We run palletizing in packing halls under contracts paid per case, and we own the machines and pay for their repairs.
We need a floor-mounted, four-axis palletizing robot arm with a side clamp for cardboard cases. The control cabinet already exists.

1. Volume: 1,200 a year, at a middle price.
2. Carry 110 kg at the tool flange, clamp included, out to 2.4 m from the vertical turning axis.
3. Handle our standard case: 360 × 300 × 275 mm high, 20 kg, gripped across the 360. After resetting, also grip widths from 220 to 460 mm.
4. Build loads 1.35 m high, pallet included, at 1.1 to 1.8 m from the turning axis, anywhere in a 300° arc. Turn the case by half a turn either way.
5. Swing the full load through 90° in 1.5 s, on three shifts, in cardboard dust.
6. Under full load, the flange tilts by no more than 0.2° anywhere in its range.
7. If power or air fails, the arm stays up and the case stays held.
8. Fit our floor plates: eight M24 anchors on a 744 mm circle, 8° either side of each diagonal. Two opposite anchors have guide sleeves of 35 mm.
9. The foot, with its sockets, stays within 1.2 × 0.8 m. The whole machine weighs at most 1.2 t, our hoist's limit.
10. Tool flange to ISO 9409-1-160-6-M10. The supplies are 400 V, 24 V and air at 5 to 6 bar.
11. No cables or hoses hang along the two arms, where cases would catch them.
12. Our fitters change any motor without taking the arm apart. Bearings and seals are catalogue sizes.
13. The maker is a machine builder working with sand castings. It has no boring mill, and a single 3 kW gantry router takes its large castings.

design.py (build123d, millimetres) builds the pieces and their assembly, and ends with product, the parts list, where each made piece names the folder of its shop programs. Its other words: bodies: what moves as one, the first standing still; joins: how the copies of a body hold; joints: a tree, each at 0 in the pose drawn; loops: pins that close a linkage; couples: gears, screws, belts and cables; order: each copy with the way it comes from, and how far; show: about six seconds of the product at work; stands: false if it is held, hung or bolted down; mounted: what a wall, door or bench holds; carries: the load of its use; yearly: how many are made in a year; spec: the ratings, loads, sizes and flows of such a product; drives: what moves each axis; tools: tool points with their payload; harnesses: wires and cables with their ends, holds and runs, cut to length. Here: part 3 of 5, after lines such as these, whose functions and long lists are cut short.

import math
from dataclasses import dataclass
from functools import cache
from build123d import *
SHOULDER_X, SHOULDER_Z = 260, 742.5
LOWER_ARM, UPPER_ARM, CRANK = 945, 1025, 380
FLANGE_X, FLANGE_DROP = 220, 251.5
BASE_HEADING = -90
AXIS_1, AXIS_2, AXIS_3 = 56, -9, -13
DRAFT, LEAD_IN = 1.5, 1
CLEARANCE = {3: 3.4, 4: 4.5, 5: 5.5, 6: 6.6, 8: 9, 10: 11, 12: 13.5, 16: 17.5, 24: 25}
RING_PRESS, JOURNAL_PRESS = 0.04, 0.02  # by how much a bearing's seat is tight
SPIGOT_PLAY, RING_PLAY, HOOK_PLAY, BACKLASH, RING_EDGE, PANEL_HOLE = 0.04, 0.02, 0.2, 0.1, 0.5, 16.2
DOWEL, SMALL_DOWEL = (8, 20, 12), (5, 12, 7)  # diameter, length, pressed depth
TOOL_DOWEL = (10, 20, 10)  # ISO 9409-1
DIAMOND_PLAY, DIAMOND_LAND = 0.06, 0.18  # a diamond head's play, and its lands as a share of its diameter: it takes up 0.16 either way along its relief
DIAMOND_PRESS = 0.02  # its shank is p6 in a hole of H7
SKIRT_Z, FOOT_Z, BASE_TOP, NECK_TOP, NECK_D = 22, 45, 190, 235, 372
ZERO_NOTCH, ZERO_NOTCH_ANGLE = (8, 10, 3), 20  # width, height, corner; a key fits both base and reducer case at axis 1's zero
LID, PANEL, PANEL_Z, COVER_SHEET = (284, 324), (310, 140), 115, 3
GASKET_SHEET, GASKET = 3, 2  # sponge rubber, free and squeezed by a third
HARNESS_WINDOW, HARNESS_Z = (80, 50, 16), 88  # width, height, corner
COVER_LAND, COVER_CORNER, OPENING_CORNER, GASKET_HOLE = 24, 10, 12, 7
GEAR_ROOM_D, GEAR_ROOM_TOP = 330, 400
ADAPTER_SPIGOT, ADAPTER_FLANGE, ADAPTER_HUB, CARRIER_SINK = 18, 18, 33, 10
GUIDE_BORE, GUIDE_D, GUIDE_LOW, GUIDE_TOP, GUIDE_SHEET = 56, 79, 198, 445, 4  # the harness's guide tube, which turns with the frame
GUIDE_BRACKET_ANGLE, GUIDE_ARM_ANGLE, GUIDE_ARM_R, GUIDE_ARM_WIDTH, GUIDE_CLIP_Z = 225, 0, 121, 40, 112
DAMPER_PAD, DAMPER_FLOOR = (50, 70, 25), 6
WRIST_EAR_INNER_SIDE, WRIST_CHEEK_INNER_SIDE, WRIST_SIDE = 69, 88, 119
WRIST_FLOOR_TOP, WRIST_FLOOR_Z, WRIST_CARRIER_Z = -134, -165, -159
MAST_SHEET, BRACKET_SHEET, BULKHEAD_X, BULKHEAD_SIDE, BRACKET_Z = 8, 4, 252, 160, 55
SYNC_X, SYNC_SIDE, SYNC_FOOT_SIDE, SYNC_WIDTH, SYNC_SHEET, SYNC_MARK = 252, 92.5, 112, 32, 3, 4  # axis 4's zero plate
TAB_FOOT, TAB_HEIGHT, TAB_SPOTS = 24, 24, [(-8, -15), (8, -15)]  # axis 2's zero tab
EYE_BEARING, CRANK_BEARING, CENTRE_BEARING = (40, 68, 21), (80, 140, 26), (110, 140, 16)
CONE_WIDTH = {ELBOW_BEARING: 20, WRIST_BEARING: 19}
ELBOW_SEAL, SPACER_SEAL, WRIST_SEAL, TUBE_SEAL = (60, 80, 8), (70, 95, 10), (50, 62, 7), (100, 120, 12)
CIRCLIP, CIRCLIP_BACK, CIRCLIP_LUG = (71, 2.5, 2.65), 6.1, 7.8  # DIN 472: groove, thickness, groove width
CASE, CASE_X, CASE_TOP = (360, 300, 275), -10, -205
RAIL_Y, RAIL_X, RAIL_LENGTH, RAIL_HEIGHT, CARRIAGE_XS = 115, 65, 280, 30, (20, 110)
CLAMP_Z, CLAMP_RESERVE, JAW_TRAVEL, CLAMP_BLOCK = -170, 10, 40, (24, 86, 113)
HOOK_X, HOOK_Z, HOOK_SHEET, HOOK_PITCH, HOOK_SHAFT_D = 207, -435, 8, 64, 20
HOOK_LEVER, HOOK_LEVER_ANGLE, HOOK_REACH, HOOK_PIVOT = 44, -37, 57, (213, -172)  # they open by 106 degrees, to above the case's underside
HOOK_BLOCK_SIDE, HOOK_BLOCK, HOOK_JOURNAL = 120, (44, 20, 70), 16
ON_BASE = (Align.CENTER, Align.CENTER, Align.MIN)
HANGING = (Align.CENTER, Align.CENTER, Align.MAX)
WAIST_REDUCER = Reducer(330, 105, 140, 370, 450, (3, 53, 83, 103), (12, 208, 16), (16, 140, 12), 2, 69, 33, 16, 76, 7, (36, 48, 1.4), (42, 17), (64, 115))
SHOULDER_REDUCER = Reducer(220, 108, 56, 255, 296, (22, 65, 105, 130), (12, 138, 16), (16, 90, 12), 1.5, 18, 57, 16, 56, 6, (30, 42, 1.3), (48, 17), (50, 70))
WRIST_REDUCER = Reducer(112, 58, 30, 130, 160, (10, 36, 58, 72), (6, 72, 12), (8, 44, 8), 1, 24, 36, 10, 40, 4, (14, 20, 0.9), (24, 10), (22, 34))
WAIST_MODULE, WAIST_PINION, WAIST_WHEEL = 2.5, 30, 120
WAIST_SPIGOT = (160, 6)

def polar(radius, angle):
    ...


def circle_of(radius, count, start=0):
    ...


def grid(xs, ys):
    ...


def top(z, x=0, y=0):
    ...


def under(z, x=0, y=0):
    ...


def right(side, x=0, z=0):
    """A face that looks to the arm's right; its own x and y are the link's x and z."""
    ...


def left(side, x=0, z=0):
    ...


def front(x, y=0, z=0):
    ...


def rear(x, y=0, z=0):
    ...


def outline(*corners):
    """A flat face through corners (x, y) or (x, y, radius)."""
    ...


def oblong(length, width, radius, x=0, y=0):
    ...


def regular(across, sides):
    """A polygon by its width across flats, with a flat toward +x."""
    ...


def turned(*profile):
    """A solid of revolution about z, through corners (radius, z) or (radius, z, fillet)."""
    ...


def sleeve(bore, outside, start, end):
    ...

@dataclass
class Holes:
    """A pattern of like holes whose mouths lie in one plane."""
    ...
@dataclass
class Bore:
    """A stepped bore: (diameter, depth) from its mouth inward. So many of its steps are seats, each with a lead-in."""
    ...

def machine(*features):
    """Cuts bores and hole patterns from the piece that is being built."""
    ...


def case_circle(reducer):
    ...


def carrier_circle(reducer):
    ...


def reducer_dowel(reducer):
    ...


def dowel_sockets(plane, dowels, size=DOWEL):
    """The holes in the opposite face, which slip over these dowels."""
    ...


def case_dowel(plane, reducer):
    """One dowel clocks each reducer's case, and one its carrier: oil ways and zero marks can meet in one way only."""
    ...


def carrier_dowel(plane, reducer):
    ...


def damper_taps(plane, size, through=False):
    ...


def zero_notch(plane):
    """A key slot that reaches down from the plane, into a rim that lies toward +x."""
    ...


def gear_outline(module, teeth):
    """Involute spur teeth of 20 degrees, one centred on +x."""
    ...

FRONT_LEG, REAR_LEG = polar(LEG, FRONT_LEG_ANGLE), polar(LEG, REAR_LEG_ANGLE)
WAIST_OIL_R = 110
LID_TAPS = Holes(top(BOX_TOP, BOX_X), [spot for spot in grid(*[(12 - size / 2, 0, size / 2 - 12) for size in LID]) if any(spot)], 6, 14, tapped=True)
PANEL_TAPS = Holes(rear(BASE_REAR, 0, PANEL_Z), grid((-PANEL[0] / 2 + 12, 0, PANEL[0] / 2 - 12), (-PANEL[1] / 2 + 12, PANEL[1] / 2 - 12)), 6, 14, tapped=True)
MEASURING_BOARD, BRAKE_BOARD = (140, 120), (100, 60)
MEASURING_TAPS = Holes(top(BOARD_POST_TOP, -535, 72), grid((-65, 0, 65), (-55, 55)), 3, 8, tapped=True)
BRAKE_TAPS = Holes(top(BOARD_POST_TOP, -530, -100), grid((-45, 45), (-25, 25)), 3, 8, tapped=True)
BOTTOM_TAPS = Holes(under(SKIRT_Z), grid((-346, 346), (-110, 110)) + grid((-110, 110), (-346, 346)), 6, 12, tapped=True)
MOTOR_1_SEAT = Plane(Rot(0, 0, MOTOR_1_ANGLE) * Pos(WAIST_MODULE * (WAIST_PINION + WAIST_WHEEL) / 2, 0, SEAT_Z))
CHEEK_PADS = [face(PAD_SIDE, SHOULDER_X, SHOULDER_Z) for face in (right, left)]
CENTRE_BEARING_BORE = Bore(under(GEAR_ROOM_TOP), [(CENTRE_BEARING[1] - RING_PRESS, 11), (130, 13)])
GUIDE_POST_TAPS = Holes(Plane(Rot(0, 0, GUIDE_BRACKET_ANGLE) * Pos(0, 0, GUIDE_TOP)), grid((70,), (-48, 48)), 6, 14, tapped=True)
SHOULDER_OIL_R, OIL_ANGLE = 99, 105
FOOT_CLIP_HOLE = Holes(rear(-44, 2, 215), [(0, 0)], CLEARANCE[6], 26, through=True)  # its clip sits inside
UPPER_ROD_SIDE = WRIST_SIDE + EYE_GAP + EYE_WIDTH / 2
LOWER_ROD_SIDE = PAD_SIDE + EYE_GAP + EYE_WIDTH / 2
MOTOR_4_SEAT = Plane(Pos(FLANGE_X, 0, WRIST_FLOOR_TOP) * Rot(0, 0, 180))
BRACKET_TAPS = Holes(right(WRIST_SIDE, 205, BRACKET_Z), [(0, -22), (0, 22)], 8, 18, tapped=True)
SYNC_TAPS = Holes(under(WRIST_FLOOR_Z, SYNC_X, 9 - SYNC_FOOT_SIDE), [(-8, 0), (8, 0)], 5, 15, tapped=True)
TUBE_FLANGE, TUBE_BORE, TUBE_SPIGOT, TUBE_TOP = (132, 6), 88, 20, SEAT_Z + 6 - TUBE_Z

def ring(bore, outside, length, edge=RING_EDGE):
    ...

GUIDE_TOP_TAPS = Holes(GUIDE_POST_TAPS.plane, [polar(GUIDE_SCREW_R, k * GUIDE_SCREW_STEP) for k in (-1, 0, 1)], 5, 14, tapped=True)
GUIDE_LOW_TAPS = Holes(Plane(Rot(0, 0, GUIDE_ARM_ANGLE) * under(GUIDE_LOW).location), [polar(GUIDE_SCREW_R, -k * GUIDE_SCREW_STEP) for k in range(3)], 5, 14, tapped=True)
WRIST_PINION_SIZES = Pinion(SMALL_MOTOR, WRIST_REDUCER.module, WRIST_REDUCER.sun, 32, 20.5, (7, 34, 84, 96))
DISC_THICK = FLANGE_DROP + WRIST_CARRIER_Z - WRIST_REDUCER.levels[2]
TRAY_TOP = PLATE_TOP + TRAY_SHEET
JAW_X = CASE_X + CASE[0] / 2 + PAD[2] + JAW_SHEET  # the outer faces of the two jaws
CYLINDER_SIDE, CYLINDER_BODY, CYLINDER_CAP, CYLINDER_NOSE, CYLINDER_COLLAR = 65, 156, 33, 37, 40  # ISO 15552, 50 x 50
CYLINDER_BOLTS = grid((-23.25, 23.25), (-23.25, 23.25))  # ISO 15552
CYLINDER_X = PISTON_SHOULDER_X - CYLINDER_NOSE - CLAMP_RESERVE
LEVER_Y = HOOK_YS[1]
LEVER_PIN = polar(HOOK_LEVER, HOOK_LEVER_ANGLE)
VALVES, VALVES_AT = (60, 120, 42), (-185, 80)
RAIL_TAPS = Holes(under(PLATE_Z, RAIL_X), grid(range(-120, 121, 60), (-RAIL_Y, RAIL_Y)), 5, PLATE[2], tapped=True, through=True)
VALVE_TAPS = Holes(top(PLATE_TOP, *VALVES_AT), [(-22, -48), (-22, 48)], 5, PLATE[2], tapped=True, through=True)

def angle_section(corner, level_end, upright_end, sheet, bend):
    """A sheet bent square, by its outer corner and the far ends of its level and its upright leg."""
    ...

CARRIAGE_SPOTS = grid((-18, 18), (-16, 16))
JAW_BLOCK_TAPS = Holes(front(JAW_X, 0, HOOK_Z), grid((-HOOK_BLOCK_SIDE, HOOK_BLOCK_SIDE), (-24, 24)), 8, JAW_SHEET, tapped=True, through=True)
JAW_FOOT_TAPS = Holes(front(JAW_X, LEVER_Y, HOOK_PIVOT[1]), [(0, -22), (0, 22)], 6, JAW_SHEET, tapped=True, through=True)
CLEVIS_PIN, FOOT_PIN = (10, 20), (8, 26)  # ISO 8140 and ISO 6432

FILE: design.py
HOOK_SHAFT_HALF, HOOK_SHAFT_END = HOOK_BLOCK_SIDE - HOOK_BLOCK[1] / 2 - 0.3, HOOK_BLOCK_SIDE + HOOK_BLOCK[1] / 2


@cache
def make_hook_shaft():
    with BuildPart() as shaft:
        Cylinder((HOOK_JOURNAL - HOOK_PLAY) / 2, 2 * HOOK_SHAFT_END)
        chamfer(shaft.edges().filter_by(GeomType.CIRCLE), LEAD_IN)
        Cylinder(HOOK_SHAFT_D / 2, 2 * HOOK_SHAFT_HALF)
    return shaft.part


HOOK_BUSH = (HOOK_JOURNAL, 20, HOOK_BLOCK[1])
HOOK_BLOCK_BORE = Bore(right(HOOK_BLOCK[1] / 2, HOOK_X - JAW_X), [(HOOK_BUSH[1] - RING_PRESS, HOOK_BUSH[2])])
HOOK_BLOCK_HOLES = Holes(front(HOOK_BLOCK[0]), [(0, z) for _, z in JAW_BLOCK_TAPS.spots[:2]], CLEARANCE[8], HOOK_BLOCK[0], through=True, counterbore=(14, 8))


@cache
def make_hook_block():
    with BuildPart() as block:
        Box(*HOOK_BLOCK, align=(Align.MIN, Align.CENTER, Align.CENTER))
        machine(HOOK_BLOCK_BORE, HOOK_BLOCK_HOLES)
    return block.part


# ================================================================ covers, brackets and boards
def flat_piece(edge, thickness, *patterns):
    """Sheet with an edge and patterns of holes (spots, diameter)."""
    with BuildPart() as part:
        with BuildSketch():
            add(edge)
            for spots, d in patterns:
                with Locations(spots):
                    Circle(d / 2, mode=Mode.SUBTRACT)
        extrude(amount=thickness)
    return part.part


def gasket(size, taps):
    window = oblong(size[0] - 2 * COVER_LAND, size[1] - 2 * COVER_LAND, OPENING_CORNER)
    return flat_piece(oblong(*size, COVER_CORNER) - window, GASKET_SHEET, (taps.spots, GASKET_HOLE))


BUTTON_SPOTS = [(x, -100) for x in range(-90, 31, 40)]  # brake release
POWER_SOCKET, POWER_CUTOUT = (140, 44, 28), (112, 36)  # size 24 B bulkhead housing
POWER_HOLES = Holes(top(COVER_SHEET, 10, -12), grid((-65, 65), (-16, 16)), CLEARANCE[4], COVER_SHEET, through=True)
LID_EARTH_SPOT, PANEL_EARTH_SPOT = (60, 60), (100, 25)
SIGNAL_SPOT, CUSTOMER_SPOT, AIR_SPOT = (-100, 22), (-40, 30), (40, 30)


@cache
def make_base_lid():
    return flat_piece(oblong(*LID, COVER_CORNER), COVER_SHEET, ([*LID_TAPS.spots, LID_EARTH_SPOT], CLEARANCE[6]), (BUTTON_SPOTS, PANEL_HOLE))


@cache
def make_lid_gasket():
    return gasket(LID, LID_TAPS)


@cache
def make_connector_plate():
    with BuildPart() as plate:
        add(flat_piece(oblong(*PANEL, COVER_CORNER), COVER_SHEET, ([*PANEL_TAPS.spots, PANEL_EARTH_SPOT], CLEARANCE[6]), ([SIGNAL_SPOT, CUSTOMER_SPOT, AIR_SPOT], PANEL_HOLE)))
        extrude(POWER_HOLES.plane * oblong(*POWER_CUTOUT, 3), -COVER_SHEET, mode=Mode.SUBTRACT)
        machine(POWER_HOLES)
    return plate.part


@cache
def make_plate_gasket():
    return gasket(PANEL, PANEL_TAPS)


GROMMET_SHEET, GROMMET_EYE = 12, (42, 30, 14)


def half_oblong(length, width, radius):
    return [(0, -width / 2, 0), (length / 2, -width / 2, radius), (length / 2, width / 2, radius), (0, width / 2, 0)]


GROMMET_EDGE = half_oblong(*HARNESS_WINDOW) + half_oblong(*GROMMET_EYE)[::-1]


@cache
def make_harness_grommet():  # two halves close the rear box round the finished harness
    return flat_piece(outline(*GROMMET_EDGE), GROMMET_SHEET)


BOTTOM_SHEET, LINER_SHEET, BOTTOM_ARM = 2.5, 4, [(250, -160), (354, -160), (354, 160), (250, 160)]


def bottom_sheet(thickness):
    corners = [(*tuple(Vector(spot).rotate(Axis.Z, turn))[:2], 8) for turn in range(0, 360, 90) for spot in BOTTOM_ARM]
    return flat_piece(outline(*corners), thickness, (BOTTOM_TAPS.spots, CLEARANCE[6]))


@cache
def make_bottom_plate():  # it lies between the feet
    return bottom_sheet(BOTTOM_SHEET)


@cache
def make_glide_liner():  # it covers the bottom plate, and axis 1's cable loop glides on it
    return bottom_sheet(LINER_SHEET)


GUIDE_OPENING = Face(Wire.make_circle(GUIDE_BORE / 2))
GUIDE_ARM_DROP = GUIDE_LOW - GUIDE_CLIP_Z + 12
GUIDE_CLIP_TAP = Holes(front(GUIDE_ARM_R, 0, GUIDE_LOW - GUIDE_CLIP_Z), [(0, 0)], 6, GUIDE_SHEET, tapped=True, through=True)


@cache
def make_guide_bracket():  # it hangs the guide tube on the frame
    edge = outline((14, -34, 4), (80, -66, 8), (80, 66, 8), (14, 34, 4)) - GUIDE_OPENING
    return flat_piece(edge, GUIDE_SHEET, (GUIDE_TOP_TAPS.spots, CLEARANCE[5]), (GUIDE_POST_TAPS.spots, CLEARANCE[6]))


def guide_arm_flat(length):
    half = GUIDE_ARM_WIDTH / 2
    edge = outline((0, 10), (40, 10, 20), (64, half, 20), (length, half), (length, -half), (76, -half, 30), (30, -46, 30), (-14, -46, 6), (-14, 0)) - GUIDE_OPENING
    return flat_piece(edge, GUIDE_SHEET, (GUIDE_LOW_TAPS.spots, CLEARANCE[5]))


@cache
def make_guide_arm():  # it carries the inner end of axis 1's cable loop round
    root = GUIDE_ARM_R - 3 * GUIDE_SHEET
    with BuildPart() as arm:
        add(guide_arm_flat(root))
        extrude(right(0) * angle_section((GUIDE_ARM_R, 0), root, GUIDE_ARM_DROP, GUIDE_SHEET, GUIDE_SHEET), GUIDE_ARM_WIDTH / 2, both=True)
        machine(GUIDE_CLIP_TAP)
    return arm.part


SYNC_END, SYNC_NOTCH = DISC_THICK - FLANGE_DROP + 2, 6


@cache
def make_zero_plate():
    with BuildPart() as plate:
        extrude(front(SYNC_X) * angle_section((-SYNC_SIDE, WRIST_FLOOR_Z), -SYNC_FOOT_SIDE, SYNC_END, SYNC_SHEET, SYNC_SHEET), SYNC_WIDTH / 2, both=True)
        extrude(right(SYNC_SIDE, SYNC_X, SYNC_END) * oblong(SYNC_MARK, 2 * SYNC_NOTCH, 1), SYNC_SHEET, mode=Mode.SUBTRACT)
        machine(Holes(SYNC_TAPS.plane.offset(SYNC_SHEET), SYNC_TAPS.spots, CLEARANCE[5], SYNC_SHEET))
    return plate.part


@cache
def make_zero_tab():
    with BuildPart() as tab:
        extrude(front(0) * angle_section((0, 0), -TAB_FOOT, TAB_HEIGHT, SYNC_SHEET, SYNC_SHEET), SYNC_WIDTH / 2, both=True)
        extrude(right(0, 0, TAB_HEIGHT) * oblong(SYNC_MARK, 2 * SYNC_NOTCH, 1), SYNC_SHEET, mode=Mode.SUBTRACT)
        machine(Holes(top(SYNC_SHEET), TAB_SPOTS, CLEARANCE[5], SYNC_SHEET))
    return tab.part


BRACKET_SPOTS = [(place.position.X, place.position.Z) for place in BRACKET_TAPS.places()]
BRACKET_START, BRACKET_LOW, BRACKET_HIGH, BRACKET_END_SIDE = 186, BRACKET_Z - 40, BRACKET_Z + 40, 185
BULKHEAD_ZS = (BRACKET_Z + 20, BRACKET_Z - 20)  # signal, air
MAST_TAPS = Holes(top(MAST_SHEET), [(350, 200), (350, 385), (507, 274)], 6, MAST_SHEET, tapped=True, through=True)
MAST_EDGE = [(BRACKET_START, BRACKET_LOW, 8), (325, BRACKET_LOW, 30), (361, 60, 30), (361, 385, 6), (490, 284, 10), (498, 255, 6), (540, 266, 6), (534, 280, 6),
             (350, 420, 10), (318, 420, 10), (318, 118, 20), (295, BRACKET_HIGH, 20), (BRACKET_START, BRACKET_HIGH, 8)]


@cache
def make_hose_mast():
    with BuildPart() as mast:
        add(flat_piece(outline(*MAST_EDGE), MAST_SHEET, (BRACKET_SPOTS, CLEARANCE[8])))
        machine(MAST_TAPS)
    return mast.part


@cache
def make_bulkhead_bracket():
    side = WRIST_SIDE + MAST_SHEET
    with BuildPart() as bracket:
        extrude(top(BRACKET_LOW) * angle_section((BULKHEAD_X, -side), BRACKET_START, -BRACKET_END_SIDE, BRACKET_SHEET, BRACKET_SHEET), BRACKET_HIGH - BRACKET_LOW)
        machine(Holes(right(side + BRACKET_SHEET), BRACKET_SPOTS, CLEARANCE[8], BRACKET_SHEET),
                Holes(front(BULKHEAD_X), grid((-BULKHEAD_SIDE,), BULKHEAD_ZS), PANEL_HOLE, BRACKET_SHEET))
    return bracket.part


BOARD_THICK, STANDOFF = 1.6, 10


@cache
def make_measuring_board():
    return flat_piece(oblong(*MEASURING_BOARD, 0), BOARD_THICK, (MEASURING_TAPS.spots, 3.2))


@cache
def make_brake_board():
    return flat_piece(oblong(*BRAKE_BOARD, 0), BOARD_THICK, (BRAKE_TAPS.spots, 3.2))


# ================================================================ bought units, modelled to their sizes
CORD, CORD_GROOVE = 2, (1.5, 2.8)  # every O-ring; depth and width of its groove
FACE_RINGS, OIL_WAY_RING = {SHOULDER_REDUCER: 80, WRIST_REDUCER: 50}, 14  # bores of the O-rings in a carrier's face: they keep the oil from its screws
MOTOR_PILOT, SOCKET_RISE, SOCKET_XS, SOCKET_PAD = 5.5, 10, (15, -15), (64, 36, 4)
SCREW_HEADS = {3: (5.5, 2.5), 4: (7, 3), 5: (8.5, 4), 6: (10, 5), 8: (13, 6), 10: (16, 8), 12: (18, 10), 16: (24, 14)}  # ISO 4762: head, key


def cord_groove(spigot, level):
    return sleeve(spigot - 2 * CORD_GROOVE[0], spigot + 1, level - CORD_GROOVE[1] / 2, level + CORD_GROOVE[1] / 2)


@cache
def o_ring(spigot):
    with BuildPart() as part:
        Torus(spigot / 2 - CORD_GROOVE[0] + CORD / 2, CORD / 2)
    return part.part


def face_ring(bore):
    return o_ring(bore + 2 * CORD_GROOVE[0])


def face_groove(bore):
    return sleeve(bore + CORD - CORD_GROOVE[1], bore + CORD + CORD_GROOVE[1], -CORD_GROOVE[0], 0)


def motor_levels(motor):
    """Where winding, brake and rear wall begin."""
    return motor.bearing[2] + 8, round(0.74 * motor.body), motor.body - 15


@cache
def motor_housing(motor):
    winding, _, wall = motor_levels(motor)
    with BuildPart() as housing:
        with BuildSketch():
            Rectangle(motor.flange, motor.flange)
            Circle(motor.pcd / 2 + 1.4 * motor.screw, mode=Mode.INTERSECT)
        extrude(amount=motor.flange_thick)
        with BuildSketch() as octagon:
            add(regular(motor.across, 8))
            fillet(octagon.vertices(), 10)
        extrude(amount=motor.body)
        chamfer(housing.faces().sort_by(Axis.Z)[-1].edges(), 1)
        Cylinder((motor.pilot - SPIGOT_PLAY) / 2, MOTOR_PILOT, align=HANGING)
        extrude(right(motor.across / 2 + SOCKET_RISE - 4, 0, motor.body - 20) * oblong(*SOCKET_PAD), -18)
        for x, d in zip(SOCKET_XS, (motor.socket, 12)):  # power and resolver sockets
            socket = right(motor.across / 2, x, motor.body - 20)
            add(socket * sleeve(0, d + 5, 0, SOCKET_RISE))
            add(socket * sleeve(d - 3, d, 0, SOCKET_RISE), mode=Mode.SUBTRACT)
        add([cord_groove(motor.pilot, -2.5), sleeve(0, motor.across - 16, winding, wall)], mode=Mode.SUBTRACT)
        add(sleeve(0, motor.bearing[1], 4, motor.body), mode=Mode.SUBTRACT)
        Hole(motor.bearing[0] / 2 + 0.3)
        machine(Holes(top(motor.flange_thick), circle_of(motor.pcd / 2, 4, 45), CLEARANCE[motor.screw], motor.flange_thick))
    return housing.part


@cache
def motor_cover(motor):
    with BuildPart() as cover:
        with BuildSketch(top(motor.body)) as octagon:
            add(regular(motor.across, 8))
            fillet(octagon.vertices(), 10)
        extrude(amount=motor.length - motor.body)
        fillet(cover.faces().sort_by(Axis.Z)[-1].edges(), 5)
        add(sleeve(0, motor.across - 36, motor.body, motor.length - 5), mode=Mode.SUBTRACT)
        with Locations([(x, y, motor.length) for x, y in circle_of(motor.across / 2 - 9, 4, 22.5)]):  # its sunk screw heads
            add(sleeve(8.5, 11, -5, 1), mode=Mode.SUBTRACT)
            Cylinder(2.2, 3, align=HANGING, mode=Mode.SUBTRACT)
    return cover.part


@cache
def motor_stator(motor):
    start, end, _ = motor_levels(motor)
    with BuildPart() as stator:
        add(sleeve(round(0.52 * motor.across), motor.across - 16, start + 16, end - 18))  # laminations
        add(sleeve(round(0.58 * motor.across), motor.across - 28, start + 2, end - 4))  # winding heads
    return stator.part


@cache
def motor_rotor(motor):
    start, end, _ = motor_levels(motor)
    with BuildPart() as rotor:
        add([sleeve(0, motor.shaft, -motor.shaft_length, motor.length - 12), sleeve(0, motor.bearing[0] - 0.04, -4, motor.body)])
        add(sleeve(0, round(0.52 * motor.across) - 2, start + 16, end - 18))  # magnets
        with Locations((0, 0, -9)):
            Box(motor.shaft / 2 + 3, motor.key - 0.02, motor.shaft_length - 14, align=(Align.MIN, Align.CENTER, Align.MAX))  # key
        machine(rotor_tap(motor))
    return rotor.part


def rotor_tap(motor):
    return Holes(under(-motor.shaft_length), [(0, 0)], motor.shaft_screw, 3 * motor.shaft_screw, tapped=True)


@cache
def motor_brake(motor):
    _, start, end = motor_levels(motor)
    with BuildPart() as brake:
        add(sleeve(motor.bearing[0] + 1, motor.across - 40, start, end))
        add(sleeve(motor.across - 56, motor.across, start + 4, start + 8), mode=Mode.SUBTRACT)  # the gap round its disc
    return brake.part


@cache
def motor_resolver(motor):
    with BuildPart() as resolver:
        add(sleeve(motor.shaft + 1, motor.bearing[1] + 12, motor.body, motor.body + 4))
        add(sleeve(motor.shaft + 1, motor.bearing[1] - 8, motor.body, motor.length - 14))
        add(sleeve(0, motor.bearing[0] + 2, motor.body, motor.body + 1), mode=Mode.SUBTRACT)
    return resolver.part


@cache
def motor_bearing(motor):
    return ring(motor.bearing[0], motor.bearing[1], 15)


def main_bearing_size(reducer):
    """Bore, outside and width of the angular-contact pair between carrier and case, and where the two lie."""
    width = round(0.45 * (reducer.body - reducer.carrier))
    return (reducer.carrier - width, reducer.carrier + width, width), (-reducer.levels[0] - 1.5 * width, 0.5 * width - reducer.carrier_length)


def main_bearing_rooms(reducer):
    (bore, outside, width), levels = main_bearing_size(reducer)
    return [sleeve(bore - 0.06, outside, level, level + width) for level in levels]


def crankshaft_spots(reducer):
    return circle_of(reducer.module * (reducer.sun + reducer.planet) / 2, 3, 60)


def oil_spots(reducer):
    return {WAIST_REDUCER: [(WAIST_OIL_R, 0)], SHOULDER_REDUCER: circle_of(SHOULDER_OIL_R, 2, OIL_ANGLE)}.get(reducer, [])


def carrier_taps(reducer):
    size = reducer.carrier_bolts[0]
    return Holes(top(0), carrier_circle(reducer), size, 2 * size + 1, tapped=True)


@cache
def main_bearing(reducer):
    return ring(*main_bearing_size(reducer)[0])


def pin_circle(reducer):
    return reducer.carrier / 2 + 0.3

@cache
def reducer_case(reducer):
    start, flange_start, flange_end, end = reducer.levels
    size = reducer.case_bolts[0]
    with BuildPart() as case:
        add([sleeve(2 * pin_circle(reducer), reducer.body - SPIGOT_PLAY, -end, -start), sleeve(reducer.body - 2, reducer.flange, -flange_end, -flange_start)])
        if reducer is WAIST_REDUCER:  # the scalloped band under the frame's ring
            add(sleeve(reducer.body - 2, 2 * reducer.case_bolts[1] - 8, -flange_start, -flange_start / 2))
            machine(Holes(top(0), case_circle(reducer), 26, flange_start))
            add(zero_notch(Plane(Rot(0, 0, -ZERO_NOTCH_ANGLE) * Pos(reducer.body / 2 - 2, 0, -start))), mode=Mode.SUBTRACT)
        add([*main_bearing_rooms(reducer), cord_groove(reducer.body, 5 - end)], mode=Mode.SUBTRACT)
        machine(Holes(top(-flange_start), case_circle(reducer), CLEARANCE[size], flange_end - flange_start),
                dowel_sockets(under(-flange_end), case_dowel(top(0), reducer), reducer_dowel(reducer)))
        with Locations((0, 0, -reducer.discs[0])), PolarLocations(pin_circle(reducer), reducer.pins):  # the pins of its ring gear
            Cylinder(reducer.pin / 2, 2 * reducer.discs[1], align=HANGING)
    return case.part


@cache
def reducer_carrier(reducer):
    start, thick = reducer.discs
    with BuildPart() as carrier:
        add([sleeve(reducer.bore, reducer.carrier - SPIGOT_PLAY, *span) for span in ((0.2 - start, 0), (-reducer.carrier_length, -start - 2 * thick - 0.2))])
        with PolarLocations(reducer.posts[1], 3):
            Cylinder(reducer.posts[0] / 2, reducer.carrier_length, align=HANGING)
        if reducer is WAIST_REDUCER:
            add(sleeve(reducer.bore, WAIST_SPIGOT[0] - SPIGOT_PLAY, 0, WAIST_SPIGOT[1]))
            add(cord_groove(WAIST_SPIGOT[0], 3), mode=Mode.SUBTRACT)
        else:
            add(face_groove(FACE_RINGS[reducer]), mode=Mode.SUBTRACT)
        for spot in oil_spots(reducer):
            add([Pos(*spot) * cutter for cutter in (sleeve(0, 8 if reducer is WAIST_REDUCER else 5, -reducer.carrier_length, 0), face_groove(OIL_WAY_RING))], mode=Mode.SUBTRACT)
        if reducer is WRIST_REDUCER:  # room for the pinion's hub
            machine(Holes(top(0), [(0, 0)], WRIST_PINION_SIZES.hub + 3, 12))
        add(main_bearing_rooms(reducer), mode=Mode.SUBTRACT)
        machine(carrier_taps(reducer), Holes(under(-reducer.carrier_length), crankshaft_spots(reducer), reducer.crankshaft[0] + 0.06, reducer.carrier_length - 10),
                dowel_sockets(top(0), carrier_dowel(under(0), reducer), reducer_dowel(reducer)))
    return carrier.part


@cache
def reducer_crankshaft(reducer):  # a spur gear and two eccentrics, each with its needle bearing
    (journal, eccentric, throw), (start, thick), gear = reducer.crankshaft, reducer.discs, reducer.carrier_length + 2
    with BuildPart() as shaft:
        extrude(top(-gear) * gear_outline(reducer.module, reducer.planet), -reducer.gear_width)
        add(sleeve(0, journal, -gear, -10.1))
        with Locations((throw, 0, -start - thick / 2), (-throw, 0, -start - 1.5 * thick)):
            Cylinder(eccentric / 2, thick)
    return shaft.part


@cache
def cycloid_disc(reducer):  # one lobe fewer than the case has pins
    radius, pins, (_, eccentric, throw) = pin_circle(reducer), reducer.pins, reducer.crankshaft

    def flank(angle):
        pin, crank = Vector(polar(radius, angle)), Vector(polar(throw, pins * angle + 90))
        return pin - crank - (pin - crank * pins).normalized() * (reducer.pin / 2 + 0.1)

    arcs = 4 * (pins - 1)
    rim = [Edge.make_three_point_arc(*(flank(360 * (k + share + 0.5) / arcs) for share in (0, 0.5, 1))) for k in range(arcs)]
    with BuildPart() as disc:
        with BuildSketch():
            add(Face(Wire(rim)))
            Circle(reducer.bore / 2 + throw, mode=Mode.SUBTRACT)
            with Locations(crankshaft_spots(reducer)):
                Circle(eccentric / 2 + 0.03, mode=Mode.SUBTRACT)
            with PolarLocations(reducer.posts[1], 3):
                Circle(reducer.posts[0] / 2 + 2 * throw, mode=Mode.SUBTRACT)
        extrude(amount=reducer.discs[1] / 2 - 0.5, both=True)
    return disc.part


CENTRE_BEARING_Z = GEAR_ROOM_TOP + CENTRE_BEARING_BORE.steps[0][1] - CENTRE_BEARING[2]


@cache
def centre_gear():
    length = WAIST_REDUCER.carrier_length
    with BuildPart() as gear:
        add(sleeve(0, CENTRE_BEARING[0] - 0.04, NECK_TOP - CENTRE_BEARING_Z - CENTRE_BEARING[2], CENTRE_BEARING[2] - length))
        add(sleeve(0, CENTRE_BEARING[0] + 8, NECK_TOP - CENTRE_BEARING_Z + 0.1, -length - 0.1))
        extrude(top(-length - 1) * gear_outline(WAIST_REDUCER.module, WAIST_REDUCER.sun), -18)
        extrude(top(-length - 31) * gear_outline(WAIST_MODULE, WAIST_WHEEL), -22)
        Hole(TUBE_SEAL[0] / 2 + 1.5)
    return gear.part


@cache
def centre_bearing():
    return ring(*CENTRE_BEARING)


def raceway(size, level):
    """The radius of a taper roller bearing's outer raceway."""
    return 0.39 * size[1] + 0.03 * size[0] + 0.27 * level


@cache
def taper_cup(size):
    width = 0.77 * size[2]
    with BuildPart() as cup:
        revolve(Plane.XZ * outline((raceway(size, 0), 0), (size[1] / 2, 0, 1), (size[1] / 2, width), (raceway(size, width), width)))
    return cup.part


@cache
def taper_cone(size):  # the rollers are drawn as one band
    bore, _, width = size
    start, low, high = width - CONE_WIDTH[size], 0.13 * width, 0.8 * width
    with BuildPart() as cone:
        revolve(Plane.XZ * outline((bore / 2, start), (0.6 * bore, start), (0.6 * bore, low), (raceway(size, low) - 0.04, low), (raceway(size, high) - 0.04, high),
                                   (0.69 * bore, high + 1), (0.69 * bore, width), (bore / 2, width, 1)))
    return cone.part


def rolling_room(size, play):
    bore, outside, width = size
    mean, band = (bore + outside) / 4, (outside - bore) / 7
    return turned((bore / 2, 0), (mean + play, 0), (mean + play, width / 5 - play), (mean + band + play, width / 5 - play),
                  (mean + band + play, 0.8 * width + play), (mean + play, 0.8 * width + play), (mean + play, width), (bore / 2, width))


@cache
def outer_ring(size):
    with BuildPart() as part:
        add(ring(size[0] + 2, *size[1:], 1))
        add(rolling_room(size, 0.04), mode=Mode.SUBTRACT)
    return part.part


@cache
def inner_ring(size):  # with its rollers or balls as one band
    with BuildPart() as part:
        add(rolling_room(size, 0))
    return part.part


@cache
def lip_seal(size):
    shaft, seat, width = size[0] / 2 - 0.2, size[1] / 2 + 0.1, size[2]  # lip and rim are drawn unsqueezed
    with BuildPart() as seal:
        revolve(Plane.XZ * outline((shaft + 1, 0), (seat, 0), (seat, width), (seat - 2, width), (seat - 2, 2), (shaft + 3, 2), (shaft + 3, width - 1), (shaft + 1, width - 1), (shaft, width - 2.5)))
    return seal.part


@cache
def slotted_nut(size):
    with BuildPart() as nut:
        add(ring(*size, 1))
        with PolarLocations(size[1] / 2, 4):
            Box(5, 6, size[2], align=ON_BASE, mode=Mode.SUBTRACT)
    return nut.part


@cache
def circlip():
    with BuildPart() as clip:
        with BuildSketch():
            Circle(CIRCLIP[0] / 2)
            with Locations((1.5, 0)):
                Circle(CIRCLIP[0] / 2 - CIRCLIP_BACK + 1.5, mode=Mode.SUBTRACT)
            with Locations((CIRCLIP[0] / 2, 0)):
                Rectangle(16, 20, mode=Mode.SUBTRACT)
            with Locations([polar((CIRCLIP[0] - CIRCLIP_LUG) / 2 - 0.1, angle) for angle in (-20, 20)]):
                Circle(CIRCLIP_LUG / 2 - 0.1)
                Circle(1.5, mode=Mode.SUBTRACT)
        extrude(amount=CIRCLIP[1])
    return clip.part


@cache
def cap_screw(d, length):
    head, key = SCREW_HEADS[d]
    with BuildPart() as screw:
        revolve(Plane.XZ * outline((0, -length), (0.42 * d, -length), (d / 2, 0.08 * d - length), (d / 2, 0), (head / 2, 0), (head / 2, 0.9 * d), (head / 2 - 0.1 * d, d), (0, d)))
        extrude(top(d) * regular(key, 6), -0.55 * d, mode=Mode.SUBTRACT)
    return screw.part


@cache
def hexagon_nut(d, across, height):
    with BuildPart() as nut:
        extrude(regular(across, 6), height)
        Hole(d / 2)
    return nut.part


@cache
def oil_plug(size, collar, length):
    with BuildPart() as plug:
        Cylinder(collar / 2, 3, align=ON_BASE)
        Cylinder(size / 2, length, align=HANGING)
        extrude(top(3) * regular(size / 2, 6), -length / 2 - 1, mode=Mode.SUBTRACT)
    return plug.part


@cache
def taper_plug(size, length):
    with BuildPart() as plug:
        Cylinder(size / 2, length, align=HANGING)
        extrude(regular(size / 2, 6), -length / 2, mode=Mode.SUBTRACT)
    return plug.part


@cache
def drain_valve():
    with BuildPart() as valve:
        add([sleeve(0, 12, -12, 0), sleeve(0, 17, 0, 2), turned((0, 2), (7.4, 2), (7.4, 24, 2), (0, 24))])
        extrude(regular(15, 6), 9)
    return valve.part


@cache
def blind_plug(hole, rim, length):
    with BuildPart() as plug:
        revolve(Plane.XZ * outline((0, 0), (hole / 2 - 2, 0), (hole / 2 - 2, -length), (hole / 2 - 1, -length), (hole / 2 + RING_PRESS, 3 - length), (hole / 2 + RING_PRESS, 0),
                                   (rim / 2, 0), (rim / 2, 3, 2), (0, 3)))
    return plug.part


@cache
def damper_block(size):
    width, length, height = size
    with BuildPart() as block:
        extrude(oblong(width, length, 6), height)
        fillet(block.faces().sort_by(Axis.Z)[-1].edges(), 3)
        machine(Holes(top(height), damper_taps(top(0), size).spots, CLEARANCE[8], height, counterbore=(15, height - DAMPER_FLOOR)))
    return block.part


E_CLIPS = {CLEVIS_PIN: (8, 16, 1), FOOT_PIN: (6, 12, 0.7)}  # DIN 6799: groove, outside, thickness
PIN_END_PLAY = 0.3


@cache
def headed_pin(size):
    (d, grip), (groove, _, thick) = size, E_CLIPS[size]
    with BuildPart() as pin:
        Cylinder(d / 2, grip + 4, align=HANGING)
        chamfer(pin.edges().sort_by(Axis.Z)[0], 0.6)
        Cylinder(d / 2 + 2, 2, align=ON_BASE)
        add(sleeve(groove, d + 1, -grip - PIN_END_PLAY - thick - 0.05, -grip - PIN_END_PLAY), mode=Mode.SUBTRACT)
    return pin.part


@cache
def e_clip(groove, outside, thick):
    with BuildPart() as clip:
        add(sleeve(groove, outside, 0, thick))
        Box(outside, 0.85 * groove, thick, align=(Align.MIN, Align.CENTER, Align.MIN), mode=Mode.SUBTRACT)
    return clip.part


@cache
def tube_bush():
    seat = TUBE_BORE / 2 + RING_PRESS
    with BuildPart() as bush:
        revolve(Plane.XZ * outline((seat - 4, -20, 2), (seat - 1, -20), (seat, -18), (seat, 0), (seat + 4, 0), (seat + 4, 4, 1.5), (seat - 4, 4, 6)))
    return bush.part


@cache
def dowel(d, length):
    with BuildPart() as pin:
        Cylinder(d / 2, length, align=ON_BASE)
        chamfer(pin.edges().filter_by(GeomType.CIRCLE), 0.6)
    return pin.part


@cache
def diamond_pin(d, length, pressed):
    """A locating pin with a round shank. Its head bears on two lands toward y and is relieved toward x."""
    shank, radius, land = (d + DIAMOND_PRESS) / 2, (d - DIAMOND_PLAY) / 2, DIAMOND_LAND * d / 2
    flank = math.sqrt(radius ** 2 - land ** 2)
    relief = outline((land, d), (land, flank), (0.8 * radius, 0), (land, -flank), (land, -d), (d, -d), (d, d))
    with BuildPart() as pin:
        revolve(Plane.XZ * outline((0, 0), (shank - 0.6, 0), (shank, 0.6), (shank, pressed), (radius, pressed), (radius, length - LEAD_IN), (radius - 0.6, length), (0, length)))
        for turn in (0, 180):
            extrude(top(pressed) * (Rot(0, 0, turn) * relief), length, mode=Mode.SUBTRACT)
    return pin.part


CLIP_LEGS, CLINCH_NUT, SCREEN_CLAMP, ARM_CLIP = 2, 5, 28, 18


def clip_eye(d):
    """From a P-clip's screw to the middle of its loop; the bundle runs along y."""
    return Pos(-d / 2 - 7.5, 0, d / 2 + 2.8)


@cache
def p_clip(d):
    eye = clip_eye(d).position
    with BuildPart() as clip:
        with Locations((eye.X, 0)):
            Box(7.5 - eye.X, 15, CLIP_LEGS, align=(Align.MIN, Align.CENTER, Align.MIN))
        add(right(0, eye.X, eye.Z) * sleeve(d, d + 5, -7.5, 7.5))
        Hole(3.2)
    return clip.part


@cache
def nut_clip():
    with BuildPart() as clip:
        add([p_clip(ARM_CLIP), sleeve(6, 10, CLIP_LEGS, CLIP_LEGS + CLINCH_NUT)])
    return clip.part


@cache
def standoff():
    with BuildPart() as part:
        extrude(regular(5.5, 6), STANDOFF)
        Cylinder(1.5, 6, align=HANGING)
        machine(Holes(top(STANDOFF), [(0, 0)], 3, 7))
    return part.part


PANEL_BARREL = 22


@cache
def panel_part(head, rise, mouth):
    """A push button, socket or air union on an M16 barrel; its head bears on z = 0."""
    with BuildPart() as part:
        Cylinder(head / 2, rise, align=ON_BASE)
        chamfer(part.edges().sort_by(Axis.Z)[-1], 0.8)
        Cylinder(8, PANEL_BARREL, align=HANGING)
        add(sleeve(*mouth, rise), mode=Mode.SUBTRACT)
    return part.part


@cache
def feed_through():
    with BuildPart() as part:
        add(panel_part(20, 12, (9, 12, 2)))
        add(sleeve(9, 12, -PANEL_BARREL, 10 - PANEL_BARREL), mode=Mode.SUBTRACT)
    return part.part


GUARD, GUARD_FLOOR = (23, 26, 7), 1  # bore, outside, height


@cache
def button_guard():  # only a finger reaches the button inside it
    with BuildPart() as guard:
        add([sleeve(*GUARD[:2], 0, GUARD[2]), sleeve(PANEL_HOLE, GUARD[1], 0, GUARD_FLOOR)])
    return guard.part


POWER_INSERT, INSERT_LUG, INSERT_MODULE = 20, 3, 14.6  # how far the insert reaches into the base; the housing's lugs; a module's width
INSERT_TAPS = Holes(top(9), grid((-52, 52), (-13.5, 13.5)), 3, 9, tapped=True)  # size 24 B


@cache
def power_socket():
    with BuildPart() as socket:
        extrude(oblong(*POWER_SOCKET[:2], 4), 4)
        extrude(oblong(POWER_CUTOUT[0] + 6, POWER_SOCKET[1], 5), POWER_SOCKET[2])
        extrude(oblong(*POWER_CUTOUT, 3), POWER_SOCKET[2], mode=Mode.SUBTRACT)
        for way in (-1, 1):
            extrude(INSERT_TAPS.plane * oblong(10, POWER_CUTOUT[1] + 2, 0, way * INSERT_TAPS.spots[0][0]), INSERT_LUG)
        machine(Holes(top(4), POWER_HOLES.spots, CLEARANCE[4], 4), Holes(INSERT_TAPS.plane.offset(INSERT_LUG), INSERT_TAPS.spots, CLEARANCE[3], INSERT_LUG))
    return socket.part


@cache
def power_insert():  # it is crimped to the harness on the bench, and goes into its housing from behind
    modules = [INSERT_MODULE * (k - 2.5) for k in range(6)]
    with BuildPart() as insert:
        extrude(INSERT_TAPS.plane * oblong(POWER_CUTOUT[0] - 2, POWER_CUTOUT[1] - 2, 2), -POWER_INSERT - INSERT_TAPS.plane.origin.Z)
        extrude(oblong(6 * INSERT_MODULE, POWER_CUTOUT[1] - 2, 1), 22)
        machine(INSERT_TAPS, Holes(top(22), grid(modules[:4], (-10, 0, 10)), 6, 12), Holes(top(22), grid((modules[4] - 3, modules[4] + 3), (-9, 0, 9)), 4, 12))
    return insert.part


BATTERY = (18, 70)


@cache
def battery():
    with BuildPart() as pack:
        Cylinder(BATTERY[0] / 2, BATTERY[1], rotation=(90, 0, 0))
    return pack.part


RAIL_SINK = 9  # from the rail's underside to its screw heads


def rail_section(play=0):
    half = [(10, 0), (10, 7), (7.3, 9), (7.3, 12), (10, 14), (10, 17.5 + play)]
    return outline(*[(y + play, z) for y, z in half], *[(-y - play, z) for y, z in half[::-1]])


@cache
def rail():
    with BuildPart() as part:
        extrude(front(0) * rail_section(), RAIL_LENGTH / 2, both=True)
        machine(Holes(top(17.5), [(x, 0) for x, _ in RAIL_TAPS.spots[::2]], 6, 17.5, counterbore=(9.5, 17.5 - RAIL_SINK)))
    return part.part


CARRIAGE_TAPS = Holes(top(RAIL_HEIGHT), CARRIAGE_SPOTS, 5, 8, tapped=True)


@cache
def carriage():
    with BuildPart() as part:
        with Locations((0, 0, 4.6)):
            Box(50.5, 44, RAIL_HEIGHT - 4.6, align=ON_BASE)
            Box(77.5, 42, RAIL_HEIGHT - 5.6, align=ON_BASE)
        extrude(front(0) * rail_section(0.05), 50, both=True, mode=Mode.SUBTRACT)
        machine(CARRIAGE_TAPS)
    return part.part


CYLINDER_TAPS = Holes(under(-CYLINDER_BODY), CYLINDER_BOLTS, 8, 16, tapped=True)
CYLINDER_PORTS = Holes(left(CYLINDER_SIDE / 2), [(0, -CYLINDER_CAP / 2), (0, CYLINDER_CAP / 2 - CYLINDER_BODY)], 13.16, 9, tapped=True, fine=1.337)  # G1/4


@cache
def clamp_cylinder():
    with BuildPart() as body:
        extrude(oblong(CYLINDER_SIDE - 3, CYLINDER_SIDE - 3, 12), -CYLINDER_BODY)
        for level in (0, CYLINDER_CAP - CYLINDER_BODY):
            extrude(top(level) * oblong(CYLINDER_SIDE, CYLINDER_SIDE, 6), -CYLINDER_CAP)
        add(sleeve(0, CYLINDER_COLLAR - 0.1, -CYLINDER_BODY - 4, 26.8))
        add([sleeve(0, 50, -119, -39), sleeve(0, 20.1, -40, 30)], mode=Mode.SUBTRACT)
        machine(CYLINDER_TAPS, CYLINDER_PORTS)
    return body.part


@cache
def clamp_piston():
    with BuildPart() as rod:
        add([sleeve(0, 49.9, -119, -89), sleeve(0, 20, -90, CYLINDER_NOSE), sleeve(0, 16, 0, CYLINDER_NOSE + 32)])
    return rod.part


# The hook cylinder, ISO 6432, 25 x 70, is drawn from its rear pivot; its rod from the clevis pin.
HOOK_CYLINDER_SHOULDER, HOOK_CYLINDER_SHUT, CLEVIS_REACH = 146, 222, 40
HOOK_PORTS = Holes(front(15), [(0, 24), (0, HOOK_CYLINDER_SHOULDER - 8.5)], 9.73, 7, tapped=True, fine=0.907)  # G1/8


@cache
def hook_cylinder():
    shoulder = HOOK_CYLINDER_SHOULDER
    with BuildPart() as body:
        add([sleeve(0, 26.5, 16, shoulder), sleeve(0, 30, 15, 33), sleeve(0, 30, shoulder - 17, shoulder), sleeve(0, 22, shoulder - 6, shoulder + 22)])
        extrude(right(0) * outline((-12, 16), (-12, -12, 11), (12, -12, 11), (12, 16)), 8, both=True)
        add([sleeve(0, 25, 38, shoulder - 18), sleeve(0, 10.1, shoulder - 26, shoulder + 24), right(0) * sleeve(0, FOOT_PIN[0] + 0.06, -9, 9)], mode=Mode.SUBTRACT)
        machine(HOOK_PORTS)
    return body.part


@cache
def hook_piston():
    with BuildPart() as rod:
        add([sleeve(0, 24.9, 38 - HOOK_CYLINDER_SHUT, 58 - HOOK_CYLINDER_SHUT), sleeve(0, 10, 50 - HOOK_CYLINDER_SHUT, 14 - CLEVIS_REACH)])
    return rod.part


@cache
def rod_clevis():
    with BuildPart() as clevis:
        extrude(top(-CLEVIS_REACH) * oblong(20, 20, 3), CLEVIS_REACH + 12)
        with Locations((0, 0, -20)):
            Box(30, 10, 40, align=ON_BASE, mode=Mode.SUBTRACT)
        add([sleeve(0, 10, -CLEVIS_REACH, -19), right(0) * sleeve(0, CLEVIS_PIN[0], -11, 11)], mode=Mode.SUBTRACT)
    return clevis.part


FOOT_BASE = 4


@cache
def clevis_foot():
    reach = HOOK_PIVOT[0] - JAW_X
    with BuildPart() as foot:
        extrude(right(0) * outline((-reach, -14), (10, -10, 9), (10, 10, 9), (-reach, 14)), FOOT_PIN[1] / 2, both=True)
        Box(2 * reach, 16.2, 40, mode=Mode.SUBTRACT)
        extrude(front(-reach) * oblong(FOOT_PIN[1], 60, 4), FOOT_BASE)
        machine(Holes(front(FOOT_BASE - reach), JAW_FOOT_TAPS.spots, CLEARANCE[6], FOOT_BASE), Holes(right(FOOT_PIN[1] / 2), [(0, 0)], *FOOT_PIN))
    return foot.part


FITTING = 19


@cache
def air_fitting(thread):  # its needle throttles the air that leaves the cylinder, and is set for 200 mm/s
    with BuildPart() as fitting:
        extrude(regular(round(thread + 3.5), 6), 5)
        add([sleeve(0, thread, -6, 0), sleeve(0, 11.8, 0, FITTING)])
        add([right(0, 0, 11) * sleeve(0, *sizes) for sizes in ((8, 0, 10), (4, 10, 13), (8, 13, 17))])  # needle and knob
        Hole(2.25)
    return fitting.part


TOWARD_CAP, TOWARD_ROD, PILOT_MOUTH = front(0, 0, 11), rear(0, 0, 11), 14  # on the clamp cylinder's two fittings, whose pilot mouths face each other


def piloted_fitting(side, *more):
    with BuildPart() as fitting:
        add([air_fitting(CYLINDER_PORTS.d), side * sleeve(0, 11, 3, PILOT_MOUTH), *more])
        add(side * sleeve(0, 4, 0, PILOT_MOUTH + 1), mode=Mode.SUBTRACT)
    return fitting.part


@cache
def large_air_fitting():
    return piloted_fitting(TOWARD_ROD)


@cache
def clamp_check_valve():  # it keeps the grip if a tube bursts; the button on its end releases it by hand
    return piloted_fitting(TOWARD_CAP, TOWARD_ROD * sleeve(0, 15, 3, 26), TOWARD_ROD * sleeve(0, 8, 25, 30))


VALVE_SOCKET, SENSOR_SOCKET = right(VALVES[1] / 2, -10, 12), top(VALVES[2] - 18, -22, -20)  # M12 and M8
REGULATOR = top(VALVES[2], 8, -40)  # it sets the squeeze to suit the case: 165 N a bar


@cache
def valve_terminal():
    length, width, height = VALVES
    with BuildPart() as terminal:
        extrude(oblong(length, width, 4), height - 18)
        with Locations([(8, y, height - 18) for y in (-10, 12, 34)]):  # two valves and the check-valve block
            Box(44, 19, 18, align=ON_BASE)
        extrude(REGULATOR * oblong(40, 34, 3), -18)
        add([REGULATOR * Pos(x, y) * sleeve(0, d, 0, rise) for x, y, d, rise in ((-9, -6, 18, 10), (10, 0, 18, 4), (-9, 11, 9, 6))])  # its knob, its gauge and the dump valve's knob
        add([VALVE_SOCKET * sleeve(9, 12, -9, 0), SENSOR_SOCKET * sleeve(6, 8, -7, 0)], mode=Mode.SUBTRACT)
        machine(Holes(top(height - 18), VALVE_TAPS.spots, CLEARANCE[5], height - 18))
    return terminal.part


@cache
def case_sensor():
    with BuildPart() as sensor:
        add(sleeve(0, 12, -40, 14))
        extrude(regular(17, 6), 4)
    return sensor.part


@cache
def carton():
    with BuildPart() as case:
        Box(*CASE, align=HANGING)
        fillet(case.edges(), 3)
    return case.part


# ================================================================ where the links stand
BASE = Rot(0, 0, BASE_HEADING)
FRAME = BASE * Rot(0, 0, AXIS_1)
SHOULDER = FRAME * Pos(SHOULDER_X, 0, SHOULDER_Z)
LOWER = SHOULDER * Rot(0, AXIS_2, 0)
CRANKED = SHOULDER * Rot(0, AXIS_3, 0)
ELBOW = LOWER * Pos(0, 0, LOWER_ARM) * Rot(0, -AXIS_2, 0)
UPPER = ELBOW * Rot(0, AXIS_3, 0)
WRIST = UPPER * Pos(UPPER_ARM, 0, 0) * Rot(0, -AXIS_3, 0)
TOOL = WRIST * Pos(FLANGE_X, 0, -FLANGE_DROP)


def on(link, plane, lift=0):
    return link * plane.location * Pos(0, 0, lift)


def over(link, holes, lift=0):
    return [link * place for place in holes.places(lift)]


def point(place, x=0, y=0, z=0):
    return [round(v, 4) for v in (place * Pos(x, y, z)).position]


def heading(place, x=0, y=0, z=1):
    return [round(v, 7) for v in ((place * Pos(x, y, z)).position - place.position).normalized()]


FLIP = Rot(180, 0, 0)
DRIVE_ROD = on(CRANKED, right(0, -CRANK)) * Rot(0, 0, 90 + AXIS_3 - AXIS_2)
LOWER_ROD = on(SHOULDER, right(LOWER_ROD_SIDE, *REAR_LEG)) * Rot(0, 0, 90 - AXIS_2)
UPPER_ROD = on(ELBOW, right(UPPER_ROD_SIDE, *FRONT_LEG)) * Rot(0, 0, -AXIS_3)
TRIANGLE = on(ELBOW, right(0))
ADAPTERS = [on(FRAME, pad) for pad in CHEEK_PADS]
WAIST = on(BASE, under(NECK_TOP))
GUIDE_ARM = on(FRAME, GUIDE_LOW_TAPS.plane)
REDUCERS = {1: WAIST, 2: ADAPTERS[0] * Pos(0, 0, -CARRIER_SINK), 3: ADAPTERS[1] * Pos(0, 0, -CARRIER_SINK), 4: on(WRIST, top(WRIST_CARRIER_Z, FLANGE_X))}
MOTORS = {1: on(FRAME, MOTOR_1_SEAT), 2: ADAPTERS[0] * Pos(0, 0, ADAPTER_HUB), 3: ADAPTERS[1] * Pos(0, 0, ADAPTER_HUB), 4: on(WRIST, MOTOR_4_SEAT)}
CASE_TURNS = {1: -AXIS_1, 2: -AXIS_2, 3: AXIS_3, 4: 0}  # of each reducer's case on its carrier
PANEL_PLACE = on(BASE, PANEL_TAPS.plane, GASKET)
LID_PLACE = on(BASE, LID_TAPS.plane, GASKET)
POWER_PLACE = on(PANEL_PLACE, POWER_HOLES.plane)
MAST = on(WRIST, right(WRIST_SIDE))
HOOK_AXIS = on(TOOL, right(0, HOOK_X, HOOK_Z))
HOOK_STRUT = Vector(HOOK_X + LEVER_PIN[0] - HOOK_PIVOT[0], 0, HOOK_Z + LEVER_PIN[1] - HOOK_PIVOT[1])
HOOK_FOOT = TOOL * Pos(HOOK_PIVOT[0], LEVER_Y, HOOK_PIVOT[1])
HOOK_CYLINDER = HOOK_FOOT * Rot(0, math.degrees(math.atan2(HOOK_STRUT.X, HOOK_STRUT.Z)), 180)
HOOK_CLEVIS = HOOK_CYLINDER * Pos(0, 0, HOOK_STRUT.length)
CLAMP_CYLINDER = TOOL * Pos(CYLINDER_X, 0, CLAMP_Z) * Rot(0, 90, 0)
CLAMP_PORTS = [port * Rot(0, 0, -90) for port in over(CLAMP_CYLINDER, CYLINDER_PORTS)]  # rod end, cap end
VALVE_PLACE = TOOL * Pos(*VALVES_AT, TRAY_TOP)

# ================================================================ the build, step by step: each step places its copies on a body
PLACES, BODIES, JOINS, GROUPS, JOINTS, COUPLES, DRIVEN_BY, HOLDS = {}, {}, [], [], [], [], {}, {}


def copy(piece, body, place):
    PLACES.setdefault(piece, []).append(place)
    name = f"{piece}-{len(PLACES[piece])}"
    BODIES.setdefault(body, []).append(name)
    return name


def last(piece):
    return f"{piece}-{len(PLACES[piece])}"


def step(names, way, travel):
    return {"put": names, "from": way, "travel": travel}


def put(piece, body, places, travel=60, way=(0, 0, 1), joined=None):
    """Copies that come in along their own z, or another way of theirs; joined: the copy that holds them, and how."""
    places = places if isinstance(places, list) else [places]
    names = [copy(piece, body, place) for place in places]
    JOINS.extend([name, *joined] for name in names if joined)
    return step(names, heading(places[0], *way), travel)


def screws(d, length, body, places):
    return put(f"Screw M{d}x{length}", body, places, length + 5)


def led(steps, link, *moves):
    """The same steps by a way round corners; its moves lead outward, in the link's directions."""
    return [{"put": fitted["put"], "path": [point(Rot(*link.orientation), *move) for move in moves]} for fitted in steps]


def bench(name, steps, way, travel):
    """A group that is built aside and then put in as one."""
    GROUPS.append({"group": name, "steps": steps})
    return step([f"@{name}"], way, travel)


def hinge(name, parent, child, place, axis=(0, 0, 1), **more):
    JOINTS.append({"name": name, "type": "hinge", "on": parent, "moves": child, "at": point(place), "axis": heading(place, *axis), **more})


def bearing(kind, housing_body, shaft_body, place, housing=None, shaft=None):
    """It is pressed into the copy `housing`, or onto the copy `shaft`."""
    outer, inner = copy(f"{kind} outer ring", housing_body, place), copy(f"{kind} inner ring", shaft_body, place)
    JOINS.append([outer, housing, "press"] if housing else [inner, shaft, "press"])
    return step([outer, inner], heading(place), 70)


def round_dowel(body, link, holes, holder):
    return put("Dowel", body, over(link, holes, -DOWEL[2])[0], 25, joined=(holder, "press"))


def diamond_dowel(body, link, holes, holder, centre=(0, 0)):
    """It only clocks: its relief points to the pilot, or to the round dowel, that centres the two pieces."""
    piece, size = {DOWEL[0]: ("Diamond dowel", DOWEL), SMALL_DOWEL[0]: ("Small dowel", SMALL_DOWEL), TOOL_DOWEL[0]: ("Tool dowel", TOOL_DOWEL)}[holes.d]
    away = Vector(holes.spots[-1]) - Vector(centre)
    return put(piece, body, over(link, holes, -size[2])[-1] * Rot(0, 0, math.degrees(math.atan2(away.Y, away.X))), 25, joined=(holder, "press"))


def dampers(piece, body, link, *patterns, way_in=20):
    return [fitted for taps in patterns for fitted in (put(piece, body, on(link, taps.plane), way_in), screws(8, 20, body, over(link, taps, DAMPER_FLOOR)))]


def seated(link, holes):
    """The floors of a pattern's counterbores."""
    return over(link, holes, -holes.counterbore[1])


def grip(hold, piece, d, place):
    """The harness is held in the loop of the clip that was put last."""
    HOLDS[hold] = {"by": last(piece), "at": point(place * clip_eye(d)), "along": heading(place, 0, 1, 0)}


def clip(hold, d, body, place, screw=12, piece=None):
    """A P-clip with its screw; it is closed round the harness."""
    piece = piece or f"Cable clip {d}"
    steps = [put(piece, body, place, 120), screws(6, screw, body, place * Pos(0, 0, CLIP_LEGS))]
    grip(hold, piece, d, place)
    return steps


def foot_clip():
    """It is held through the lower arm's window, and screwed from outside."""
    place = over(LOWER, FOOT_CLIP_HOLE, -FOOT_CLIP_HOLE.depth)[0] * Rot(0, 180, 0)
    steps = led([put("Nut clip", "lower arm", place)], LOWER, (58, 0, 0), (0, 0, 245), (0, -130, 0))
    grip("lower arm foot", "Nut clip", ARM_CLIP, place)
    return [*steps, screws(6, 35, "lower arm", over(LOWER, FOOT_CLIP_HOLE))]


def panel_mounted(piece, body, places, sheet):
    return [put(piece, body, places, 30), put("Panel nut", body, [place * Pos(0, 0, -sheet) * FLIP for place in places], 25)]


def earth_stud(place):
    """A screw through a cover, with room for a ring terminal under its nut."""
    return [put("Earth stud", "base", place * Pos(0, 0, COVER_SHEET), 20), put("Earth nut", "base", place * Pos(0, 0, -1) * FLIP, 20)]


def crank_angle(axis, reducer):
    """Where the eccentrics point: the crankshafts turn once for each pin of the case that passes."""
    return reducer.pins * CASE_TURNS[axis] + 90


def meshed(teeth, other_teeth, other_turn, bearing_angle):
    """The turn of a gear whose teeth lie in the gaps of another, which stands toward bearing_angle."""
    return bearing_angle + (180 + (bearing_angle + 180 - other_turn) * other_teeth) / teeth


def sun_turn(axis, reducer):
    return meshed(reducer.sun, reducer.planet, crank_angle(axis, reducer), 60)
